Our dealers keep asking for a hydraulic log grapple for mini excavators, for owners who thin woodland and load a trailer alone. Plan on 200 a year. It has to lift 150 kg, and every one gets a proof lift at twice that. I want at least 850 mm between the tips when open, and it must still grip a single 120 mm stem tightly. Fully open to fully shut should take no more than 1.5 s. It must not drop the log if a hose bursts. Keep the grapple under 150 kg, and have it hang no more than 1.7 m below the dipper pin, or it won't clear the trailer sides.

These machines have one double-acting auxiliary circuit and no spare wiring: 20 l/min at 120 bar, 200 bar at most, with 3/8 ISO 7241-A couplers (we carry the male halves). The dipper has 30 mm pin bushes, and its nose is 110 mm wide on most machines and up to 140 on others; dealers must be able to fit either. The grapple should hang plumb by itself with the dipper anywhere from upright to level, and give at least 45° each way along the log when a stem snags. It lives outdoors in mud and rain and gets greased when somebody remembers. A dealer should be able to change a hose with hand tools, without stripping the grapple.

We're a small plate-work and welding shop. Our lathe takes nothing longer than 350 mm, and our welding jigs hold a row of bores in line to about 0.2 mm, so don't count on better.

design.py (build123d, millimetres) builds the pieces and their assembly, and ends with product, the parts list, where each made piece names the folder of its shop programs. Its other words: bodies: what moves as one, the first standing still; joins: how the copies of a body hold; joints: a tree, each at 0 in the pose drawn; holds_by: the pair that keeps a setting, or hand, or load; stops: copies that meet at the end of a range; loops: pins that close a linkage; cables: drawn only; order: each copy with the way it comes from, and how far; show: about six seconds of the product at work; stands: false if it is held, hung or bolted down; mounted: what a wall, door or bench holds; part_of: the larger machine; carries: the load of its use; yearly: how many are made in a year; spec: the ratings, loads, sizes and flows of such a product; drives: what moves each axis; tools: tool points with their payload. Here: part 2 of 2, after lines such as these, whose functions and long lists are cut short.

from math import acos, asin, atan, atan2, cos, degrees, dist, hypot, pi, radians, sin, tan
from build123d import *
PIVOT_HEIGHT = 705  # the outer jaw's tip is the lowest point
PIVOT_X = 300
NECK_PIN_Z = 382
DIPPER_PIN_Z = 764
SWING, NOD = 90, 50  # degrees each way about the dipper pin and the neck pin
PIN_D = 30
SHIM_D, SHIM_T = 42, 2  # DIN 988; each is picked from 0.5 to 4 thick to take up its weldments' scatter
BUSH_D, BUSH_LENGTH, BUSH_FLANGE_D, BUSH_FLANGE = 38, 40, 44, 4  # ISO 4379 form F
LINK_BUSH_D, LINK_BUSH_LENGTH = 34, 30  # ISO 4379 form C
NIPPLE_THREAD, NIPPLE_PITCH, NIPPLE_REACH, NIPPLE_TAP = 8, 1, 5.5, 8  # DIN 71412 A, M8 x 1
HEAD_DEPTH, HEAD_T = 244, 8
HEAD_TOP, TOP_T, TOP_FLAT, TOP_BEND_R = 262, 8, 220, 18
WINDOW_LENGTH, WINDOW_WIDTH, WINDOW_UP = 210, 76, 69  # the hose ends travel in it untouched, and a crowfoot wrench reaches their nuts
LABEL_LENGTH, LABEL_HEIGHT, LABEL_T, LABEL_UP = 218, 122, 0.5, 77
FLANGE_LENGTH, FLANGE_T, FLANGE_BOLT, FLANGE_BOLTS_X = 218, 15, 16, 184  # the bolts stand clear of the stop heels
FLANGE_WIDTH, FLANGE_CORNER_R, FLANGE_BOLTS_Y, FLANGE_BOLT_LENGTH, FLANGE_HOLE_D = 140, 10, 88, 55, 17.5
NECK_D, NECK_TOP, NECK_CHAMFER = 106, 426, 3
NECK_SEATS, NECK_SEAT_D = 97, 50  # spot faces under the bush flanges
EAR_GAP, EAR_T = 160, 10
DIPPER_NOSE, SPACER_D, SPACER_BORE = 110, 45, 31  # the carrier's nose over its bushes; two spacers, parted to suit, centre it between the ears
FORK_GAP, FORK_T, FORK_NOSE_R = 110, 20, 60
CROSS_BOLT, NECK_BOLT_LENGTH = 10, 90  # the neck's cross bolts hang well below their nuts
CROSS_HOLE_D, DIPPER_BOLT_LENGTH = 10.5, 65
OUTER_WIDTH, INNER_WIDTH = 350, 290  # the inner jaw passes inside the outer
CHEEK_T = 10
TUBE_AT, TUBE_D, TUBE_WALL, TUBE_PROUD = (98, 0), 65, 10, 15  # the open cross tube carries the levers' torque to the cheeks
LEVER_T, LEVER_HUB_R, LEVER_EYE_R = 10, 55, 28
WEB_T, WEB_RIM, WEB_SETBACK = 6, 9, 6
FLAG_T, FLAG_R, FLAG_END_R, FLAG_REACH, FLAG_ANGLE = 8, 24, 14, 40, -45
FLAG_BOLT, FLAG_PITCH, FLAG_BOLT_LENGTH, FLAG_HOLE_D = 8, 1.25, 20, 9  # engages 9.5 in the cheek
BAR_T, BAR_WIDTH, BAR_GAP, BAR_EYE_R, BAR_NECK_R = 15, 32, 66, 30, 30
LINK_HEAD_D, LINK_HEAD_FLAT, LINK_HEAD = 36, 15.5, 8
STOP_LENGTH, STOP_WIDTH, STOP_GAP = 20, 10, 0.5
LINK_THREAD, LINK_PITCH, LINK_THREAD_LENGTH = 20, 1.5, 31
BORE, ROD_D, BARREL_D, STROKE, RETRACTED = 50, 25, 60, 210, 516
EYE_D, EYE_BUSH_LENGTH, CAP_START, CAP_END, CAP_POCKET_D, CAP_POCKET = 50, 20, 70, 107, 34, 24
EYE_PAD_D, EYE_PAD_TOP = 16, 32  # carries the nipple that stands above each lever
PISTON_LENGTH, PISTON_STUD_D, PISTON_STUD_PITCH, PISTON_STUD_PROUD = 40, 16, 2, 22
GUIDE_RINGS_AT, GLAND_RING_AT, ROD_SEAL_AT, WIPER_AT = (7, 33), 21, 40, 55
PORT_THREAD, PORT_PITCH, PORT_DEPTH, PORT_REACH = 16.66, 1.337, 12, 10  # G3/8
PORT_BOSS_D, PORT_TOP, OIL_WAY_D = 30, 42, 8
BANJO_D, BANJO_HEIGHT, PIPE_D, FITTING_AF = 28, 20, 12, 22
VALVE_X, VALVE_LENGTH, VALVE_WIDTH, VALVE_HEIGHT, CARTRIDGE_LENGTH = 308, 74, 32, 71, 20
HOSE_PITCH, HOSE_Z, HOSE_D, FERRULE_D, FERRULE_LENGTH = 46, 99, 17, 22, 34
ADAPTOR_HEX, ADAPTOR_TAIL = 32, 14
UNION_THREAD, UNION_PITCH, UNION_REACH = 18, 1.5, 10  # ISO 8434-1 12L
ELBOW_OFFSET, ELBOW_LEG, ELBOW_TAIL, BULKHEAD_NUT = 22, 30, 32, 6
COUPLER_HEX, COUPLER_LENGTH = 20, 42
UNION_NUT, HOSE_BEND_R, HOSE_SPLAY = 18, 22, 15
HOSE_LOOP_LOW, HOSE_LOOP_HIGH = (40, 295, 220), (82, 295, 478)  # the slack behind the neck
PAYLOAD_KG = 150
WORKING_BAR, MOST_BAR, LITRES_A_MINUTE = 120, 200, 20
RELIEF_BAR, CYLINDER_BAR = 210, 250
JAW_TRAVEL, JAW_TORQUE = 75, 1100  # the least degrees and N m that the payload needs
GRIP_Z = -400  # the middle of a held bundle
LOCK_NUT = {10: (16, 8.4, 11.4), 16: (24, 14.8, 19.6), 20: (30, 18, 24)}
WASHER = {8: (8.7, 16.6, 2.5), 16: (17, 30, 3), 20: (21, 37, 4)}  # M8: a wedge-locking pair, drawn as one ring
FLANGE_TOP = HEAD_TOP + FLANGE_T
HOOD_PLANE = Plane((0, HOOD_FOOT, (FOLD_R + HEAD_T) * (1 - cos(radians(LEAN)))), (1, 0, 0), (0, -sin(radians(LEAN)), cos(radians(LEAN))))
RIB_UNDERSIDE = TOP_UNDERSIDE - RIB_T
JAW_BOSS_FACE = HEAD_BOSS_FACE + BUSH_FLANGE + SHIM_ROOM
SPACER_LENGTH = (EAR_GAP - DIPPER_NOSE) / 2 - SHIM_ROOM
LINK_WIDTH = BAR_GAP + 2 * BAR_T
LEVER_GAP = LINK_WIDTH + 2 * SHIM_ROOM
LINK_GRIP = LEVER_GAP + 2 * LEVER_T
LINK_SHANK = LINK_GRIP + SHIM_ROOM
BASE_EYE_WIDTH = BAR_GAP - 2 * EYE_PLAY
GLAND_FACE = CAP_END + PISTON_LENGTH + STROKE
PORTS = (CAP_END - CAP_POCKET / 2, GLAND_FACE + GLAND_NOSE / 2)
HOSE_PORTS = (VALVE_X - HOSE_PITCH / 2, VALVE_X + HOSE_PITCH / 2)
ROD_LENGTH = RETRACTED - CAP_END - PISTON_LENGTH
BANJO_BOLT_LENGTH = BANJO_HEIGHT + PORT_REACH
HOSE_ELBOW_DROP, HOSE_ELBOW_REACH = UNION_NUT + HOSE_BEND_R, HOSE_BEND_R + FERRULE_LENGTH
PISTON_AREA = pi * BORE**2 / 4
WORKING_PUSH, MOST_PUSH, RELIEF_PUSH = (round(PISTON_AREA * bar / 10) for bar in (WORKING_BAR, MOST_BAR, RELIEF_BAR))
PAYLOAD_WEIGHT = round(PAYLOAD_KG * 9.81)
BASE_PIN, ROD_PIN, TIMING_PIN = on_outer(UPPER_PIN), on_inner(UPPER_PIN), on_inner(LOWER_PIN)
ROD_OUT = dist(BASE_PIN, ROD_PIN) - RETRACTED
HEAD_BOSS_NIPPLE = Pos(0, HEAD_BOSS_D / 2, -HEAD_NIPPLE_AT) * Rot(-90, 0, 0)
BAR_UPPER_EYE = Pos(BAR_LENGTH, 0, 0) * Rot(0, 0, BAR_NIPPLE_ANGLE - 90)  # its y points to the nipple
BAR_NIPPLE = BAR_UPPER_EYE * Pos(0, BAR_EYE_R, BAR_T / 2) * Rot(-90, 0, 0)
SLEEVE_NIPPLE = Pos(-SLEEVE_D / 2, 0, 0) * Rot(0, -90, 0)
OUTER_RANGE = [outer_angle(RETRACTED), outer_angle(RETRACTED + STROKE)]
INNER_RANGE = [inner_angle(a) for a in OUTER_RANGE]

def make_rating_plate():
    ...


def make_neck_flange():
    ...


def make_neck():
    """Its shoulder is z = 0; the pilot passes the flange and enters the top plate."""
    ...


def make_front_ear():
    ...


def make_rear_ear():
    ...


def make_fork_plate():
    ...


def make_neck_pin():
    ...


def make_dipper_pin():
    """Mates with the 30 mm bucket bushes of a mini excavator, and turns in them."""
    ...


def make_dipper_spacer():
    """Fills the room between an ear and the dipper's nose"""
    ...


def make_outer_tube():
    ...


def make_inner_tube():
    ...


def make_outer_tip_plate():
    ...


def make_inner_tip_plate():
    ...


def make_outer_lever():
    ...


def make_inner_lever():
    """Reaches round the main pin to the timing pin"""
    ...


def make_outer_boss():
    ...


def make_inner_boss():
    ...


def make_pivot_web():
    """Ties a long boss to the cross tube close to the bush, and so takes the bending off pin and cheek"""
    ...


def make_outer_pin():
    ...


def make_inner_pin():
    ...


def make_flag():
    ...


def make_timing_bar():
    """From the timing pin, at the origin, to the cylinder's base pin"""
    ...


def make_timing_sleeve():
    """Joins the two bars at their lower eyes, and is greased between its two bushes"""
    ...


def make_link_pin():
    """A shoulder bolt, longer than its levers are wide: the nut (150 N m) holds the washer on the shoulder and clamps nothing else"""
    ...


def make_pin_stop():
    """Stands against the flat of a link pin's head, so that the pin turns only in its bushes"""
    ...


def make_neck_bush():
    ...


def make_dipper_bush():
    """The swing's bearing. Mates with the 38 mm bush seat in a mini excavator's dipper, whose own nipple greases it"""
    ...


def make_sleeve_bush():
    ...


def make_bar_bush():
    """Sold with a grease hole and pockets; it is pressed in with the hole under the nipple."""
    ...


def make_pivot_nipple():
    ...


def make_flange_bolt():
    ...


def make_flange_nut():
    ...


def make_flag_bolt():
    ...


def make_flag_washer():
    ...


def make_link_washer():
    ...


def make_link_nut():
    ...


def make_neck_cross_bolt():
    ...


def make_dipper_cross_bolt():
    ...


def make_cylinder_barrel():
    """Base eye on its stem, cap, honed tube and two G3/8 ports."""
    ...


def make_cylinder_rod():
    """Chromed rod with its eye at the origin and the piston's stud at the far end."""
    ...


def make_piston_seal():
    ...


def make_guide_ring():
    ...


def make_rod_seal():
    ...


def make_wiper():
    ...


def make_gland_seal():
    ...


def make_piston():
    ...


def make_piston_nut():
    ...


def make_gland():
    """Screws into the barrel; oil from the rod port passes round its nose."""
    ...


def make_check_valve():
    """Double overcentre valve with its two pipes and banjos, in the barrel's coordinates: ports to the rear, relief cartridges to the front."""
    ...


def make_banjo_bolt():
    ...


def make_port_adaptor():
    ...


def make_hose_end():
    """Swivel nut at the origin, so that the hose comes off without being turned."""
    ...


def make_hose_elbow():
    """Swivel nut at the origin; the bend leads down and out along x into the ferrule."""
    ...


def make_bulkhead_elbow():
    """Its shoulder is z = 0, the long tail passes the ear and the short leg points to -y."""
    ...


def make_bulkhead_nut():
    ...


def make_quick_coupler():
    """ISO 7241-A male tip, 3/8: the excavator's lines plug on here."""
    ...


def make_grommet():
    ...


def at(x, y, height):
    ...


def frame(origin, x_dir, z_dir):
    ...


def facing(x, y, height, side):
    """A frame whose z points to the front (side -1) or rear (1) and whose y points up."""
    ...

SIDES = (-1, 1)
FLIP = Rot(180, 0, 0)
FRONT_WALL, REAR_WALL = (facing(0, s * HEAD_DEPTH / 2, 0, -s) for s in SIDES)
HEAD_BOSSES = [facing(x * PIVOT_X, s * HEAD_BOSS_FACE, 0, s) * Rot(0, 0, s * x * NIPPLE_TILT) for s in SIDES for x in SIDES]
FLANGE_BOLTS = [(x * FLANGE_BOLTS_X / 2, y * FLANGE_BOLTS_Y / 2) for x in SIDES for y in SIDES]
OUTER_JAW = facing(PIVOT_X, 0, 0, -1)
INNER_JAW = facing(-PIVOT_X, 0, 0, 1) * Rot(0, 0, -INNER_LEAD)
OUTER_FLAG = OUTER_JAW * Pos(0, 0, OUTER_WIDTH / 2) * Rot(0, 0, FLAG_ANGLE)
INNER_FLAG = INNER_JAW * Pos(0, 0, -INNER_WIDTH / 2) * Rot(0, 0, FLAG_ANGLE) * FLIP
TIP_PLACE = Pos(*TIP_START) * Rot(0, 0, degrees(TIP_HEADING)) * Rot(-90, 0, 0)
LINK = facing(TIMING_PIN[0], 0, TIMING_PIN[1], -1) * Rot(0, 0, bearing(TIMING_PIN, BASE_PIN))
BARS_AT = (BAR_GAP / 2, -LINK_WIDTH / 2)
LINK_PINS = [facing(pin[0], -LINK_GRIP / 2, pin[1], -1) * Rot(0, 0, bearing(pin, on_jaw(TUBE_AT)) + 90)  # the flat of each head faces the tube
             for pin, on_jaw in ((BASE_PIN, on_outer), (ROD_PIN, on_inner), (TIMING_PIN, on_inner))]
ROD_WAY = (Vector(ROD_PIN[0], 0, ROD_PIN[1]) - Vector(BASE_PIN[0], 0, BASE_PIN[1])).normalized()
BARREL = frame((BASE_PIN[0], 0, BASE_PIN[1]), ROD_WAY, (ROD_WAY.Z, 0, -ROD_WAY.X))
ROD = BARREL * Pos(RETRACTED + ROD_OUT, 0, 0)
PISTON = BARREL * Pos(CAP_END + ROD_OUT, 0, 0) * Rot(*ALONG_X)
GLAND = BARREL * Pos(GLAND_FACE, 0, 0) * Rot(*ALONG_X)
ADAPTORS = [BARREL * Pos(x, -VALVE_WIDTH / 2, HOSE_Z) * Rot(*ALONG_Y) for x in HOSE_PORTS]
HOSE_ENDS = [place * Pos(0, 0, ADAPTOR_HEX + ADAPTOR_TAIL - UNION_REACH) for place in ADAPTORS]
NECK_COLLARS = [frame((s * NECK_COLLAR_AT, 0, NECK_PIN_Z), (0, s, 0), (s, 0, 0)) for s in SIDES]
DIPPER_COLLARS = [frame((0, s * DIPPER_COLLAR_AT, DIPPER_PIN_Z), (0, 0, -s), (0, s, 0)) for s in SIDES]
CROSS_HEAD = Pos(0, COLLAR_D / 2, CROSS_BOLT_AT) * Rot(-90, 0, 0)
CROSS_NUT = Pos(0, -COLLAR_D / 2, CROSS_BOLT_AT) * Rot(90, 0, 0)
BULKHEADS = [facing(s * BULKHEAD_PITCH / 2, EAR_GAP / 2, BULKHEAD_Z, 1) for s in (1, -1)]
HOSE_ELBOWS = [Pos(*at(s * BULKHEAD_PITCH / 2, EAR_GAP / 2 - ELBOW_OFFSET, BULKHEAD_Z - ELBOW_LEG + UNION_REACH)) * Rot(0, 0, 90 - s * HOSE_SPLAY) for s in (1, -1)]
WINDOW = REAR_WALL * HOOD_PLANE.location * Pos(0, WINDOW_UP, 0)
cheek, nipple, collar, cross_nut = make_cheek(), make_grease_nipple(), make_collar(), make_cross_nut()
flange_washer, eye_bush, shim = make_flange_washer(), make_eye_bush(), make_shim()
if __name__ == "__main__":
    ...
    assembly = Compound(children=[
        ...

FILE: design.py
        *[place * HEAD_BOSS_NIPPLE * make_pivot_nipple() for place in HEAD_BOSSES],  # Pivot nipple
        FRONT_WALL * HOOD_PLANE.location * Pos(0, LABEL_UP, -LABEL_T) * make_rating_plate(),  # Rating plate-1
        WINDOW * make_grommet(),  # Grommet-1
        Pos(*at(0, 0, HEAD_TOP)) * make_neck_flange(),  # Neck flange-1
        Pos(*at(0, 0, FLANGE_TOP)) * make_neck(),  # Neck-1
        *[frame((s * NECK_SEATS / 2, 0, NECK_PIN_Z), (0, 1, 0), (s, 0, 0)) * make_neck_bush() for s in SIDES],  # Neck bush
        Pos(*at(0, 0, NECK_TOP)) * nipple,  # Grease nipple-1
        *[Pos(*at(x, y, FLANGE_TOP + WASHER[FLANGE_BOLT][2])) * Rot(0, 0, 90) * make_flange_bolt() for x, y in FLANGE_BOLTS],  # Flange bolt
        *[Pos(*at(x, y, FLANGE_TOP)) * flange_washer for x, y in FLANGE_BOLTS],  # Flange washer
        *[Pos(*at(x, y, RIB_UNDERSIDE)) * FLIP * flange_washer for x, y in FLANGE_BOLTS],  # Flange washer
        *[Pos(*at(x, y, RIB_UNDERSIDE - WASHER[FLANGE_BOLT][2])) * FLIP * make_flange_nut() for x, y in FLANGE_BOLTS],  # Flange nut

        *[OUTER_JAW * Pos(0, 0, z) * cheek for z in (OUTER_WIDTH / 2 - CHEEK_T, -OUTER_WIDTH / 2)],  # Cheek
        OUTER_JAW * Pos(*TUBE_AT) * make_outer_tube(),  # Outer tube-1
        OUTER_JAW * TIP_PLACE * make_outer_tip_plate(),  # Outer tip plate-1
        *[OUTER_JAW * Pos(0, 0, z) * make_outer_lever() for z in (LEVER_GAP / 2, -LINK_GRIP / 2)],  # Outer lever
        *[facing(PIVOT_X, s * JAW_BOSS_FACE, 0, s) * make_outer_boss() for s in SIDES],  # Outer boss
        *[OUTER_JAW * Pos(0, 0, z) * make_pivot_web() for z in (JAW_BOSS_FACE + WEB_SETBACK, -JAW_BOSS_FACE - WEB_SETBACK - WEB_T)],  # Pivot web
        OUTER_FLAG * make_outer_pin(),  # Outer pin-1
        *[INNER_JAW * Pos(0, 0, z) * cheek for z in (-INNER_WIDTH / 2, INNER_WIDTH / 2 - CHEEK_T)],  # Cheek
        INNER_JAW * Pos(*TUBE_AT) * make_inner_tube(),  # Inner tube-1
        INNER_JAW * TIP_PLACE * make_inner_tip_plate(),  # Inner tip plate-1
        *[INNER_JAW * Pos(0, 0, z) * make_inner_lever() for z in (-LINK_GRIP / 2, LEVER_GAP / 2)],  # Inner lever
        *[facing(-PIVOT_X, s * JAW_BOSS_FACE, 0, s) * make_inner_boss() for s in SIDES],  # Inner boss
        INNER_FLAG * make_inner_pin(),  # Inner pin-1
        *[place * make_flag() for place in (OUTER_FLAG, INNER_FLAG)],  # Flag
        *[place * Pos(FLAG_REACH, 0, FLAG_T) * make_flag_washer() for place in (OUTER_FLAG, INNER_FLAG)],  # Flag washer
        *[place * Pos(FLAG_REACH, 0, FLAG_T + WASHER[FLAG_BOLT][2]) * make_flag_bolt() for place in (OUTER_FLAG, INNER_FLAG)],  # Flag bolt
        *[facing(x, s * JAW_BOSS_FACE, 0, -s) * shim for x in (PIVOT_X, -PIVOT_X) for s in SIDES],  # Shim

        *[LINK * Pos(0, 0, z) * make_timing_bar() for z in BARS_AT],  # Timing bar
        LINK * make_timing_sleeve(),  # Timing sleeve-1
        *[LINK * turn * Pos(0, 0, LINK_WIDTH / 2) * make_sleeve_bush() for turn in (Rot(), FLIP)],  # Sleeve bush
        *[LINK * BAR_UPPER_EYE * Pos(0, 0, z + BAR_T) * make_bar_bush() for z in BARS_AT],  # Bar bush
        *[LINK * Pos(0, 0, z) * BAR_NIPPLE * nipple for z in BARS_AT],  # Grease nipple
        LINK * SLEEVE_NIPPLE * nipple,  # Grease nipple-4
        *[place * make_link_pin() for place in LINK_PINS],  # Link pin
        *[place * Pos(0, -LINK_HEAD_FLAT - STOP_GAP - STOP_WIDTH / 2) * make_pin_stop() for place in LINK_PINS],  # Pin stop
        *[place * FLIP * Pos(0, 0, z) * shim for place in LINK_PINS for z in (LEVER_T, LEVER_T + LEVER_GAP - SHIM_T, LINK_GRIP)],  # Shim
        *[place * FLIP * Pos(0, 0, LINK_SHANK) * make_link_washer() for place in LINK_PINS],  # Link washer
        *[place * FLIP * Pos(0, 0, LINK_SHANK + WASHER[LINK_THREAD][2]) * make_link_nut() for place in LINK_PINS],  # Link nut

        BARREL * make_cylinder_barrel(),  # Cylinder barrel-1
        GLAND * make_gland(),  # Gland-1
        GLAND * Pos(0, 0, GLAND_RING_AT) * make_gland_seal(),  # Gland seal-1
        GLAND * Pos(0, 0, ROD_SEAL_AT) * make_rod_seal(),  # Rod seal-1
        GLAND * Pos(0, 0, WIPER_AT) * make_wiper(),  # Wiper-1
        *[BARREL * Rot(90 * s, 0, 0) * Pos(0, 0, BASE_EYE_WIDTH / 2) * eye_bush for s in SIDES],  # Eye bush
        ROD * make_cylinder_rod(),  # Cylinder rod-1
        PISTON * make_piston(),  # Piston-1
        PISTON * FLIP * make_piston_nut(),  # Piston nut-1
        PISTON * Pos(0, 0, PISTON_LENGTH / 2) * make_piston_seal(),  # Piston seal-1
        *[PISTON * Pos(0, 0, z) * make_guide_ring() for z in GUIDE_RINGS_AT],  # Guide ring
        *[ROD * Rot(90 * s, 0, 0) * Pos(0, 0, LINK_WIDTH / 2) * eye_bush for s in SIDES],  # Eye bush
        *[place * Pos(0, 0, EYE_PAD_TOP) * nipple for place in (BARREL, ROD)],  # Grease nipple
        BARREL * make_check_valve(),  # Check valve-1
        *[BARREL * Pos(x, 0, PORT_TOP + BANJO_HEIGHT) * make_banjo_bolt() for x in PORTS],  # Banjo bolt
        *[place * make_port_adaptor() for place in ADAPTORS],  # Port adaptor
        *[place * make_hose_end() for place in HOSE_ENDS],  # Hose end

        facing(0, -EAR_GAP / 2, DIPPER_PIN_Z, -1) * make_front_ear(),  # Front ear-1
        facing(0, EAR_GAP / 2, DIPPER_PIN_Z, 1) * make_rear_ear(),  # Rear ear-1
        *[frame((s * FORK_GAP / 2, 0, NECK_PIN_Z), (0, s, 0), (s, 0, 0)) * make_fork_plate() for s in SIDES],  # Fork plate
        *[frame((s * FORK_GAP / 2, 0, NECK_PIN_Z), (0, 1, 0), (-s, 0, 0)) * shim for s in SIDES],  # Shim
        *[facing(0, s * EAR_GAP / 2, DIPPER_PIN_Z, -s) * make_dipper_spacer() for s in SIDES],  # Dipper spacer
        *[facing(0, s * (EAR_GAP / 2 - SPACER_LENGTH), DIPPER_PIN_Z, -s) * shim for s in SIDES],  # Shim
        *[facing(0, s * (DIPPER_NOSE / 2 - BUSH_FLANGE), DIPPER_PIN_Z, s) * make_dipper_bush() for s in SIDES],  # Dipper bush
        *[place * make_bulkhead_elbow() for place in BULKHEADS],  # Bulkhead elbow
        *[place * Pos(0, 0, EAR_T) * make_bulkhead_nut() for place in BULKHEADS],  # Bulkhead nut
        *[place * Pos(0, 0, ELBOW_TAIL - UNION_REACH) * make_quick_coupler() for place in BULKHEADS],  # Quick coupler
        *[place * make_hose_elbow() for place in HOSE_ELBOWS],  # Hose elbow
        frame((0, 0, NECK_PIN_Z), (0, 1, 0), (1, 0, 0)) * make_neck_pin(),  # Neck pin-1
        frame((0, 0, DIPPER_PIN_Z), (0, 0, 1), (0, 1, 0)) * make_dipper_pin(),  # Dipper pin-1
        *[place * collar for place in NECK_COLLARS + DIPPER_COLLARS],  # Collar
        *[place * CROSS_HEAD * make_neck_cross_bolt() for place in NECK_COLLARS],  # Neck cross bolt
        *[place * CROSS_HEAD * make_dipper_cross_bolt() for place in DIPPER_COLLARS],  # Dipper cross bolt
        *[place * CROSS_NUT * cross_nut for place in NECK_COLLARS + DIPPER_COLLARS],  # Cross nut
    ])


# ---- The product
BLUE = "#08408c paint"
PIN_STEEL = "alloy steel 42CrMo4"  # bought quenched and tempered


def copies(piece, *numbers):
    return [f"{piece}-{n}" for n in numbers]


def made(name, material="structural steel S355", finish=BLUE, **more):
    return {name: {"folder": name.lower().replace(" ", "_"), "material": material, "finish": finish, **more}}


def bought(name, sold_as, material="steel", finish="zinc steel", **more):
    return {name: {"bought": sold_as, "material": material, "finish": finish, **more}}


def thread(male, d, pitch, start, end):
    return {"male": male, "d": d, "pitch": pitch, "from": list(start), "to": list(end)}


def put(what, way=None, travel=None, path=None):
    step = {"put": [what] if isinstance(what, str) else what}
    return step | ({"path": path} if path else {"from": list(way), "travel": travel} if way else {})


def way_of(place, direction=(0, 0, 1)):
    return list((place * Pos(*direction)).position - place.position)


LEFT, RIGHT, FRONT, REAR, ABOVE, BELOW = (-1, 0, 0), (1, 0, 0), (0, -1, 0), (0, 1, 0), (0, 0, 1), (0, 0, -1)
CYLINDER = f"double-acting hydraulic cylinder {BORE}/{ROD_D} x {STROKE}, {CYLINDER_BAR} bar, eyes to order, {RETRACTED} between pins"
HOSE = "SAE 100R16 3/8 hose, 280 bar, least bend radius 65"
EYE_THREAD = thread(False, NIPPLE_THREAD, NIPPLE_PITCH, (0, 0, EYE_PAD_TOP), (0, 0, EYE_PAD_TOP - NIPPLE_TAP))
BARREL_PARTS = ["Cylinder barrel-1", "Gland-1", "Gland seal-1", "Rod seal-1", "Wiper-1", *copies("Eye bush", 1, 2)]
ROD_PARTS = ["Cylinder rod-1", "Piston-1", "Piston nut-1", "Piston seal-1", *copies("Guide ring", 1, 2), *copies("Eye bush", 3, 4)]


def jaw_welds(jaw, cheeks):
    """The welds that both jaws have."""
    return ([[c, f"{jaw} {piece}-1", "weld"] for c in cheeks for piece in ("tube", "tip plate")]
            + [[c, f"{jaw} boss-{n}", "weld"] for n, c in enumerate(cheeks, 1)]
            + [[f"{jaw} lever-{n}", f"{jaw} tube-1", "weld"] for n in (1, 2)])


def jaw_steps(jaw, cheeks, stops, webs=()):
    """A jaw is stacked up on its rear cheek."""
    return [put(cheeks[1]), put(f"{jaw} boss-2", FRONT, 60), put(f"{jaw} tube-1", FRONT, 60), *[put(web, FRONT, 400) for web in webs[1:]],
            put(f"{jaw} lever-2", FRONT, 300), put(f"{jaw} lever-1", FRONT, 200), put(stops, FRONT, 200),
            put(f"{jaw} tip plate-1", FRONT, 400), *[put(web, FRONT, 100) for web in webs[:1]],
            {"group": f"{jaw} front", "steps": [put(cheeks[0]), put(f"{jaw} boss-1", REAR, 60)]}, put(f"@{jaw} front", FRONT, 100)]


def link_shims(n):
    """The shims of a linkage pin: inside the front lever, inside the rear lever, and under the washer."""
    return copies("Shim", *range(2 + 3 * n, 5 + 3 * n))


def link_pin_steps(n, out):
    """Shims go beside the eye and the pin goes in from the front; washer and nut follow from the open end of the head."""
    path, shims = [[0, 40, 0], out], link_shims(n)
    return [put(shims[:2], path=[out]), put(f"Link pin-{n}", FRONT, 300), put(shims[2], path=path), put(f"Link washer-{n}", path=path), put(f"Link nut-{n}", path=path)]


def hose_steps(n):
    """A hose's elbow is torqued to its bulkhead fitting at the bench. The two go in from under the rear ear and are locked from outside;
    the hose's other end then goes through the window onto the valve. A hose is changed the same way, with the cylinder in place."""
    swung_in = {"turn": {"at": list(BULKHEADS[n - 1].position), "axis": [0, 1, 0], "angle": (1, -1)[n - 1] * HOSE_SPLAY}}
    return [{"group": f"hose {n}", "steps": [put(f"Bulkhead elbow-{n}"), put(f"Hose elbow-{n}", BELOW, 40)]},
            put(f"@hose {n}", path=[[0, -ELBOW_TAIL - 2, 0], [0, 0, -62], [0, 200, 0]]) | swung_in,
            put(f"Bulkhead nut-{n}", REAR, 40), put(f"Quick coupler-{n}", REAR, 40), put(f"Hose end-{n}", REAR, 150)]


def point(place, x, y, z):
    return [round(v, 2) for v in (place * Pos(x, y, z)).position]


def oil_ways(n):
    """A line's two halves: from the coupler to the hose, and from the hose into its side of the piston."""
    chamber = (CAP_END + ROD_OUT / 2, GLAND_FACE - (STROKE - ROD_OUT) / 2)[n]
    halves = [(point(BULKHEADS[n], 0, 0, ELBOW_TAIL - UNION_REACH + COUPLER_HEX), point(HOSE_ELBOWS[n], HOSE_ELBOW_REACH - FERRULE_LENGTH / 2, 0, -HOSE_ELBOW_DROP)),
              (point(HOSE_ENDS[n], 0, 0, UNION_NUT + FERRULE_LENGTH / 2), point(BARREL, chamber, 0, (BORE + ROD_D) / 4))]
    return [{"of": "hydraulic oil", "bar": MOST_BAR, "in": start, "out": end, "bore": 5} for start, end in halves]


def hose(n):
    """Straight out of the hood's window and in one loop up to the bracket: 700 long, and bent to R 85 at the least over stroke and nod."""
    side, end, elbow = (1, -1)[n], HOSE_ENDS[n], HOSE_ELBOWS[n]
    return {"d": HOSE_D, "finish": "black rubber", "through": [
        ["barrel", point(end, 0, 0, UNION_NUT + FERRULE_LENGTH), way_of(end)],
        ["head", at(side * HOSE_LOOP_LOW[0], *HOSE_LOOP_LOW[1:]), [side * 0.15, 0.8, 0.58]],
        ["bracket", at(side * HOSE_LOOP_HIGH[0], *HOSE_LOOP_HIGH[1:]), [0, -0.85, 0.53]],
        ["bracket", point(elbow, HOSE_ELBOW_REACH, 0, -HOSE_ELBOW_DROP), way_of(elbow, (-1, 0, 0))]]}


product = {
    "name": "Hydraulic log grapple with double-jointed bracket",
    "yearly": 200,
    "pieces": {
        **made("Front plate"), **made("Rear plate"), **made("Top plate"), **made("Hood rib"), **made("Belly plate"), **made("Head boss"),
        **made("Neck flange"), **made("Neck"), **made("Rating plate", "aluminium 5052-H32", "white paint"),
        **made("Cheek"), **made("Flag"),
        # Paint doesn't reach far into the tubes: their bores keep the black mill scale
        **made("Outer tube", inside="blackened steel"), **made("Outer lever"), **made("Outer boss"), **made("Outer tip plate", "wear steel 450 HB"), **made("Outer pin", PIN_STEEL),
        **made("Inner tube", inside="blackened steel"), **made("Inner lever"), **made("Inner boss"), **made("Inner tip plate", "wear steel 450 HB"), **made("Inner pin", PIN_STEEL),
        **made("Timing bar"), **made("Timing sleeve"), **made("Link pin", PIN_STEEL), **made("Pin stop"), **made("Pivot web"),
        **made("Front ear"), **made("Rear ear"), **made("Fork plate"),
        **made("Collar", finish="#2a2a2c paint"),
        **made("Neck pin", "steel C45", "blackened steel"), **made("Dipper pin", "steel C45", "blackened steel"), **made("Dipper spacer", finish="blackened steel"),
        **bought("Pivot bush", f"flanged bronze bush ISO 4379 F {PIN_D}x{BUSH_D}x{BUSH_LENGTH} with grease hole and grooves ISO 12128", "bronze", "bronze"),
        **bought("Neck bush", f"flanged bronze bush ISO 4379 F {PIN_D}x{BUSH_D}x{BUSH_LENGTH}", "bronze", "bronze"),
        **bought("Dipper bush", f"flanged bronze bush ISO 4379 F {PIN_D}x{BUSH_D}x{BUSH_LENGTH}", "bronze", "bronze"),
        **bought("Sleeve bush", f"bronze bush ISO 4379 C {PIN_D}x{LINK_BUSH_D}x{LINK_BUSH_LENGTH}", "bronze", "bronze"),
        **bought("Bar bush", f"wrapped bronze bush CuSn8 with grease hole and pockets, ISO 3547 {PIN_D}x{LINK_BUSH_D}x{BAR_T}", "bronze", "bronze"),
        **bought("Shim", f"shim ring DIN 988 {PIN_D}x{SHIM_D}x{SHIM_T}"),
        **bought("Pivot nipple", "long grease nipple DIN 71412 A M8x1, 50 overall", threads=[thread(True, NIPPLE_THREAD, NIPPLE_PITCH, (0, 0, 0), (0, 0, -NIPPLE_REACH))]),
        # The short nipples are stainless, as one of them sits in the chromed rod, which would eat a zinc-plated one in the wet.
        **bought("Grease nipple", "stainless grease nipple DIN 71412 A M8x1, A2", "stainless steel 304", "stainless steel", threads=[thread(True, NIPPLE_THREAD, NIPPLE_PITCH, (0, 0, 0), (0, 0, -NIPPLE_REACH))]),
        **bought("Grommet", f"oval grommet {WINDOW_LENGTH} x {WINDOW_WIDTH} for {HEAD_T} mm plate", "rubber NBR", "black rubber"),
        "Flange bolt": {"bought": f"ISO4017 M{FLANGE_BOLT}x{FLANGE_BOLT_LENGTH}"},
        "Flange washer": {"bought": f"ISO7089 M{FLANGE_BOLT}"},
        "Flange nut": {"bought": f"ISO10511 M{FLANGE_BOLT}"},
        "Flag bolt": {"bought": f"ISO4017 M{FLAG_BOLT}x{FLAG_BOLT_LENGTH}", "finish": BLUE},
        **bought("Flag washer", f"wedge-locking washer pair DIN 25201 M{FLAG_BOLT}, large", finish=BLUE),
        **bought("Link washer", f"hardened washer EN 14399-5 M{LINK_THREAD}, 300 HV"),
        "Link nut": {"bought": f"ISO10511 M{LINK_THREAD}x{LINK_PITCH}"},
        "Neck cross bolt": {"bought": f"ISO4017 M{CROSS_BOLT}x{NECK_BOLT_LENGTH}"},
        "Dipper cross bolt": {"bought": f"ISO4017 M{CROSS_BOLT}x{DIPPER_BOLT_LENGTH}"},
        "Cross nut": {"bought": f"ISO10511 M{CROSS_BOLT}"},
        **bought("Cylinder barrel", CYLINDER, finish=BLUE, threads=[EYE_THREAD] + [
            thread(False, PORT_THREAD, PORT_PITCH, (x, 0, PORT_TOP), (x, 0, PORT_TOP - PORT_DEPTH)) for x in PORTS]),
        **bought("Cylinder rod", CYLINDER, finish="chrome", threads=[
            EYE_THREAD, thread(True, PISTON_STUD_D, PISTON_STUD_PITCH, *[(-ROD_LENGTH - PISTON_LENGTH - x, 0, 0) for x in (-PISTON_STUD_PITCH, PISTON_STUD_PROUD)])]),
        **bought("Gland", CYLINDER, "cast iron", BLUE), **bought("Piston", CYLINDER, finish="steel"),
        **bought("Piston nut", CYLINDER, threads=[thread(False, PISTON_STUD_D, PISTON_STUD_PITCH, (0, 0, 0), (0, 0, LOCK_NUT[PISTON_STUD_D][1]))]),
        **bought("Piston seal", CYLINDER, "rubber NBR", "black rubber"), **bought("Guide ring", CYLINDER, "acetal (POM)", "white plastic"),
        **bought("Rod seal", CYLINDER, "rubber NBR", "black rubber"), **bought("Wiper", CYLINDER, "rubber NBR", "black rubber"),
        **bought("Gland seal", CYLINDER, "rubber NBR", "black rubber"), **bought("Eye bush", CYLINDER, "bronze", "bronze"),
        **bought("Check valve", f"double overcentre valve G3/8 (load-holding checks with shock reliefs set to {RELIEF_BAR} bar), 40 l/min, 350 bar, with pipes, banjos and bonded seals", threads=[
            thread(False, PORT_THREAD, PORT_PITCH, *[(x, d - VALVE_WIDTH / 2, HOSE_Z) for d in (0, PORT_DEPTH)]) for x in HOSE_PORTS]),
        **bought("Banjo bolt", "banjo bolt G3/8", threads=[thread(True, PORT_THREAD, PORT_PITCH, (0, 0, 4 - BANJO_HEIGHT), (0, 0, -BANJO_BOLT_LENGTH))]),
        **bought("Port adaptor", "long stud coupling ISO 8434-1 12L, G3/8", threads=[
            thread(True, PORT_THREAD, PORT_PITCH, (0, 0, 0), (0, 0, -PORT_REACH)),
            thread(True, UNION_THREAD, UNION_PITCH, (0, 0, ADAPTOR_HEX), (0, 0, ADAPTOR_HEX + ADAPTOR_TAIL))]),
        **bought("Hose end", f"crimped hose end DKOL straight, swivel nut M18x1.5, for {HOSE}", threads=[thread(False, UNION_THREAD, UNION_PITCH, (0, 0, 0), (0, 0, UNION_REACH))]),
        **bought("Hose elbow", f"crimped hose end DKOL 90 deg, swivel nut M18x1.5, for {HOSE}", threads=[thread(False, UNION_THREAD, UNION_PITCH, (0, 0, 0), (0, 0, -UNION_REACH))]),
        **bought("Bulkhead elbow", "bulkhead elbow ISO 8434-1 12L", threads=[
            thread(True, UNION_THREAD, UNION_PITCH, (0, 0, 0), (0, 0, ELBOW_TAIL)),
            thread(True, UNION_THREAD, UNION_PITCH, (0, -FITTING_AF / 2, -ELBOW_OFFSET), (0, -ELBOW_LEG, -ELBOW_OFFSET))]),
        **bought("Bulkhead nut", "bulkhead lock nut M18x1.5", threads=[thread(False, UNION_THREAD, UNION_PITCH, (0, 0, 0), (0, 0, BULKHEAD_NUT))]),
        **bought("Quick coupler", "quick coupler ISO 7241-A 3/8 male, M18x1.5", threads=[thread(False, UNION_THREAD, UNION_PITCH, (0, 0, 0), (0, 0, UNION_REACH))]),
    },
    "bodies": {
        "dipper": copies("Dipper bush", 1, 2),
        # Both hanger pins are bolted fast in the bracket's welded collars, and turn only in greased bushes.
        "bracket": ["Front ear-1", "Rear ear-1", "Neck pin-1", "Dipper pin-1", *copies("Collar", 1, 2, 3, 4), *copies("Cross nut", 1, 2, 3, 4), *copies("Shim", 14, 15, 16, 17), *[c for piece in (
            "Fork plate", "Dipper spacer", "Bulkhead elbow", "Bulkhead nut", "Quick coupler", "Hose elbow", "Neck cross bolt", "Dipper cross bolt") for c in copies(piece, 1, 2)]],
        "head": ["Front plate-1", "Rear plate-1", "Top plate-1", *copies("Hood rib", 1, 2), "Belly plate-1", "Rating plate-1", "Grommet-1", "Neck flange-1", "Neck-1",
                 *copies("Neck bush", 1, 2), "Grease nipple-1", *copies("Flange washer", *range(1, 9)),
                 *[c for piece in ("Head boss", "Pivot bush", "Pivot nipple", "Flange bolt", "Flange nut") for c in copies(piece, 1, 2, 3, 4)]],
        "outer jaw": [*copies("Cheek", 1, 2), "Outer tube-1", "Outer tip plate-1", *copies("Outer lever", 1, 2), *copies("Outer boss", 1, 2),
                      *copies("Pivot web", 1, 2), "Pin stop-1", "Outer pin-1", "Flag-1", "Flag washer-1", "Flag bolt-1", "Link pin-1", "Link washer-1", "Link nut-1",
                      *copies("Shim", 1, 2), *link_shims(1)],
        "inner jaw": [*copies("Cheek", 3, 4), "Inner tube-1", "Inner tip plate-1", *copies("Inner lever", 1, 2), *copies("Inner boss", 1, 2),
                      "Inner pin-1", "Flag-2", "Flag washer-2", "Flag bolt-2", *copies("Link pin", 2, 3), *copies("Link washer", 2, 3), *copies("Link nut", 2, 3),
                      *copies("Pin stop", 2, 3), *copies("Shim", 3, 4), *link_shims(2), *link_shims(3)],
        "timing link": [*copies("Timing bar", 1, 2), "Timing sleeve-1", *copies("Sleeve bush", 1, 2), *copies("Bar bush", 1, 2), *copies("Grease nipple", 2, 3, 4)],
        "barrel": [*BARREL_PARTS, "Grease nipple-5", "Check valve-1", *copies("Banjo bolt", 1, 2), *copies("Port adaptor", 1, 2), *copies("Hose end", 1, 2)],
        "rod": [*ROD_PARTS, "Grease nipple-6"],
    },
    # All welds are MAG, laid before painting, in jigs with a ground mandrel through each row of pin bores and spacers that set the gaps.
    # They are fillets: in the open corner round the top plate, inside the bars on the sleeve, and dressed flush at the ends of the jaw bosses.
    # Each hood rib is dowelled to the top plate through the bolt holes and welded along its foot; its legs then set the lean of both walls.
    "joins": [
        *[[wall, plate, "weld"] for wall in ("Front plate-1", "Rear plate-1") for plate in ("Top plate-1", "Belly plate-1", *copies("Hood rib", 1, 2))],
        *[[rib, "Top plate-1", "weld"] for rib in copies("Hood rib", 1, 2)],
        *[[f"Head boss-{n}", "Front plate-1" if n < 3 else "Rear plate-1", "weld"] for n in (1, 2, 3, 4)],
        ["Neck-1", "Neck flange-1", "weld"], ["Outer pin-1", "Flag-1", "weld"], ["Inner pin-1", "Flag-2", "weld"],
        *jaw_welds("Outer", copies("Cheek", 1, 2)), *jaw_welds("Inner", copies("Cheek", 3, 4)),
        *[[f"Pivot web-{n}", other, "weld"] for n in (1, 2) for other in (f"Outer boss-{n}", "Outer tube-1")],
        ["Pin stop-1", "Outer lever-1", "weld"], *[[stop, "Inner lever-1", "weld"] for stop in copies("Pin stop", 2, 3)],
        *[[bar, "Timing sleeve-1", "weld"] for bar in copies("Timing bar", 1, 2)],
        *[[ear, fork, "weld"] for ear in ("Front ear-1", "Rear ear-1") for fork in copies("Fork plate", 1, 2)],
        *[[f"Collar-{n}", plate, "weld"] for n, plate in enumerate([*copies("Fork plate", 1, 2), "Front ear-1", "Rear ear-1"], 1)],
        *[[f"Pivot bush-{n}", f"Head boss-{n}", "press"] for n in (1, 2, 3, 4)],
        *[[bush, "Neck-1", "press"] for bush in copies("Neck bush", 1, 2)],
        *[[bush, "Timing sleeve-1", "press"] for bush in copies("Sleeve bush", 1, 2)],
        *[[f"Bar bush-{n}", f"Timing bar-{n}", "press"] for n in (1, 2)],
        ["Rating plate-1", "Front plate-1", "glue"], ["Grommet-1", "Rear plate-1", "snap"],
    ],
    # The jaws open 970 at the tips, and clamp logs down to 100 across against the head.
    # At 120 bar each jaw shuts with 1.8 kN m where the tips meet, 1.5 on a log of 250 and 1.0 at the end of the stroke.
    # With one jaw blocked at the relief pressure the link carries 54 kN: 60 MPa in its upper bushes, 420 MPa in the base pin.
    # Swing and nod hang free under the load. The dipper limits the swing, the heels the nod, and the piston both jaws.
    # The heels act 124 from the neck pin: 1.5 kN across the tips is 13 kN on them, and 29 MPa on their faces.
    "joints": [
        {"name": "swing", "type": "hinge", "on": "dipper", "moves": "bracket", "at": at(0, 0, DIPPER_PIN_Z), "axis": [0, 1, 0], "range": [-SWING, SWING], "holds_by": "load"},
        {"name": "nod", "type": "hinge", "on": "bracket", "moves": "head", "at": at(0, 0, NECK_PIN_Z), "axis": [1, 0, 0], "range": [-NOD, NOD], "holds_by": "load"},
        {"name": "outer jaw", "type": "hinge", "on": "head", "moves": "outer jaw", "at": at(PIVOT_X, 0, 0), "axis": [0, 1, 0], "range": OUTER_RANGE},
        {"name": "inner jaw", "type": "hinge", "on": "head", "moves": "inner jaw", "at": at(-PIVOT_X, 0, 0), "axis": [0, -1, 0], "range": INNER_RANGE},
        {"name": "timing link", "type": "hinge", "on": "outer jaw", "moves": "timing link", "at": at(BASE_PIN[0], 0, BASE_PIN[1]), "axis": [0, 1, 0]},
        {"name": "barrel", "type": "hinge", "on": "outer jaw", "moves": "barrel", "at": at(BASE_PIN[0], 0, BASE_PIN[1]), "axis": [0, 1, 0]},
        {"name": "stroke", "type": "slide", "on": "barrel", "moves": "rod", "at": list(GLAND.position), "axis": list(ROD_WAY), "range": [-ROD_OUT, STROKE - ROD_OUT]},
    ],
    "loops": [
        {"between": ["rod", "inner jaw"], "at": at(ROD_PIN[0], 0, ROD_PIN[1]), "axis": [0, 1, 0]},
        {"between": ["timing link", "inner jaw"], "at": at(TIMING_PIN[0], 0, TIMING_PIN[1]), "axis": [0, 1, 0]},
    ],
    "stops": [
        {"joint": "stroke", "at": -ROD_OUT, "between": ["Piston-1", "Cylinder barrel-1"]},
        {"joint": "stroke", "at": STROKE - ROD_OUT, "between": ["Piston-1", "Gland-1"]},
        *[{"joint": "nod", "at": s * NOD, "between": ["Fork plate-1", "Neck flange-1"]} for s in SIDES],
    ],
    "drives": [{"joint": "stroke", "by": ["Cylinder barrel-1", "Cylinder rod-1"], "rated": WORKING_PUSH,
                "peak": MOST_PUSH, "speed": round(LITRES_A_MINUTE * 1e6 / 60 / PISTON_AREA), "brake": False}],
    "tools": [{"on": "Outer tip plate-1", "at": at(0, 0, GRIP_Z), "payload_kg": PAYLOAD_KG}],
    # Supply: the excavator's auxiliary circuit, 20 l/min at 120 bar, 200 bar at most. There are no electrics.
    # Shut: coupler 1, bulkhead elbow 1, hose 1, valve, base port. Open: coupler 2, elbow 2, hose 2, valve, rod port.
    # Hold and stop: the carrier's spool centres, and the valve's checks trap the oil on both sides of the piston.
    # Prying or warming opens its reliefs at 210 bar, back into the hoses and the carrier's port reliefs; the cylinder is rated 250.
    "cables": [hose(0), hose(1)],
    "order": [
        put("Top plate-1"), put(copies("Hood rib", 1, 2), BELOW, 100),

        {"group": "front wall", "steps": [put("Front plate-1"), put(copies("Head boss", 1, 2), FRONT, 60)]}, put("@front wall", FRONT, 100),
        put("Belly plate-1", BELOW, 100),
        {"group": "rear wall", "steps": [put("Rear plate-1"), put(copies("Head boss", 3, 4), REAR, 60)]}, put("@rear wall", REAR, 100),
        put(copies("Pivot bush", 1, 2), FRONT, 60), put(copies("Pivot bush", 3, 4), REAR, 60),
        *[put(f"Pivot nipple-{n}", way_of(place, (0, 1, 0)), 60) for n, place in enumerate(HEAD_BOSSES, 1)],
        put("Grommet-1", way_of(WINDOW, (0, 0, -1)), 80), put("Rating plate-1", FRONT, 80),
        {"group": "neck", "steps": [put("Neck flange-1"), put("Neck-1", ABOVE, 40), put("Neck bush-1", LEFT, 120), put("Neck bush-2", RIGHT, 120), put("Grease nipple-1", ABOVE, 30)]},
        put("@neck", ABOVE, 40),
        put(copies("Flange washer", 1, 2, 3, 4), ABOVE, 200), put(copies("Flange bolt", 1, 2, 3, 4), ABOVE, 220),
        put(copies("Flange washer", 5, 6, 7, 8), BELOW, 400), put(copies("Flange nut", 1, 2, 3, 4), BELOW, 400),
        {"group": "inner jaw", "steps": [
            *jaw_steps("Inner", copies("Cheek", 3, 4), copies("Pin stop", 2, 3)),
            {"group": "timing link", "steps": [
                put("Timing sleeve-1"), put("Timing bar-1", FRONT, 40), put("Timing bar-2", REAR, 40),
                put(["Sleeve bush-1", "Bar bush-1"], FRONT, 50), put(["Sleeve bush-2", "Bar bush-2"], REAR, 50),
                put(copies("Grease nipple", 2, 3), way_of(LINK * BAR_NIPPLE), 30), put("Grease nipple-4", way_of(LINK * SLEEVE_NIPPLE), 30)]},
            put("@timing link", RIGHT, 500), *link_pin_steps(3, [400, 0, 0])]},
        put("@inner jaw", LEFT, 800), put(copies("Shim", 3, 4), ABOVE, 300),
        {"group": "inner pin", "steps": [put("Inner pin-1"), put("Flag-2", FRONT, 30)]}, put("@inner pin", FRONT, 350),
        put("Flag washer-2", FRONT, 40), put("Flag bolt-2", FRONT, 50),
        {"group": "outer jaw", "steps": jaw_steps("Outer", copies("Cheek", 1, 2), "Pin stop-1", copies("Pivot web", 1, 2))}, put("@outer jaw", RIGHT, 400),
        put(copies("Shim", 1, 2), ABOVE, 300),
        {"group": "outer pin", "steps": [put("Outer pin-1"), put("Flag-1", FRONT, 30)]}, put("@outer pin", FRONT, 400),
        put("Flag washer-1", FRONT, 40), put("Flag bolt-1", FRONT, 50),
        {"group": "cylinder", "steps": [
            put(BARREL_PARTS + ROD_PARTS), put(copies("Grease nipple", 5, 6), way_of(BARREL), 30),
            put("Check valve-1", way_of(BARREL), 40), put(copies("Banjo bolt", 1, 2), way_of(BARREL), 80)]},
        put("@cylinder", LEFT, 850), *link_pin_steps(1, [0, 0, 400]), *link_pin_steps(2, [0, 0, 400]), put(copies("Port adaptor", 1, 2), REAR, 150),
        {"group": "bracket", "steps": [
            put("Rear ear-1"), put(copies("Fork plate", 1, 2), FRONT, 60), put("Front ear-1", FRONT, 60),
            *[put(f"Collar-{n}", way, 60) for n, way in enumerate((LEFT, RIGHT, FRONT, REAR), 1)]]},
        put("@bracket", ABOVE, 150), put(copies("Shim", 14, 15), FRONT, 250), put("Neck pin-1", LEFT, 700),
        put(copies("Neck cross bolt", 1, 2), ABOVE, 550), put(copies("Cross nut", 1, 2), path=[[0, 0, -45], [0, -250, 0]]),
        *hose_steps(1), *hose_steps(2),
        put(copies("Dipper spacer", 1, 2), ABOVE, 100), put(copies("Shim", 16, 17), ABOVE, 100), put(copies("Dipper bush", 1, 2), ABOVE, 100), put("Dipper pin-1", FRONT, 350),
        put(copies("Dipper cross bolt", 1, 2), LEFT, 550), put(copies("Cross nut", 3, 4), RIGHT, 500),
    ],
    "show": [
        {"move": {"stroke": -ROD_OUT}, "seconds": 1.3},
        {"move": {"nod": 20}, "seconds": 0.8},
        {"move": {"nod": 0, "stroke": STROKE - ROD_OUT}, "seconds": 1.6},
        {"move": {"swing": 22, "nod": -15}, "seconds": 0.9},
        {"move": {"swing": -15, "nod": 8}, "seconds": 1},
        {"move": {"swing": 0, "nod": 0, "stroke": 0}, "seconds": 0.9},
    ],
    "carries": [{"on": ["Outer tip plate-1", "Inner tip plate-1"], "newtons": PAYLOAD_WEIGHT}],
    "stands": False, "mounted": copies("Dipper bush", 1, 2), "part_of": "mini excavator",
    "spec": {
        "grams": 138000, "size": [900, None, 1525],
        "flows": oil_ways(0) + oil_ways(1),
        "work": [{"drive": "stroke", "by": "fluid", "out": "outer jaw", "travel": JAW_TRAVEL, "newtons": JAW_TORQUE * 1000, "rated": WORKING_PUSH}],
        "loads": [{"in": "Cylinder barrel-1", "bar": RELIEF_BAR},
                  *[{"on": plate, "newtons": PAYLOAD_WEIGHT} for plate in ("Outer tip plate-1", "Inner tip plate-1")],  # proof load, twice the rating
                  {"joint": "nod", "newton_metres": round(PAYLOAD_WEIGHT * (PIVOT_HEIGHT + NECK_PIN_Z) / 1000)},  # the rating across the tips, on the heels
                  {"joint": "stroke", "newtons": RELIEF_PUSH}],
    },
}
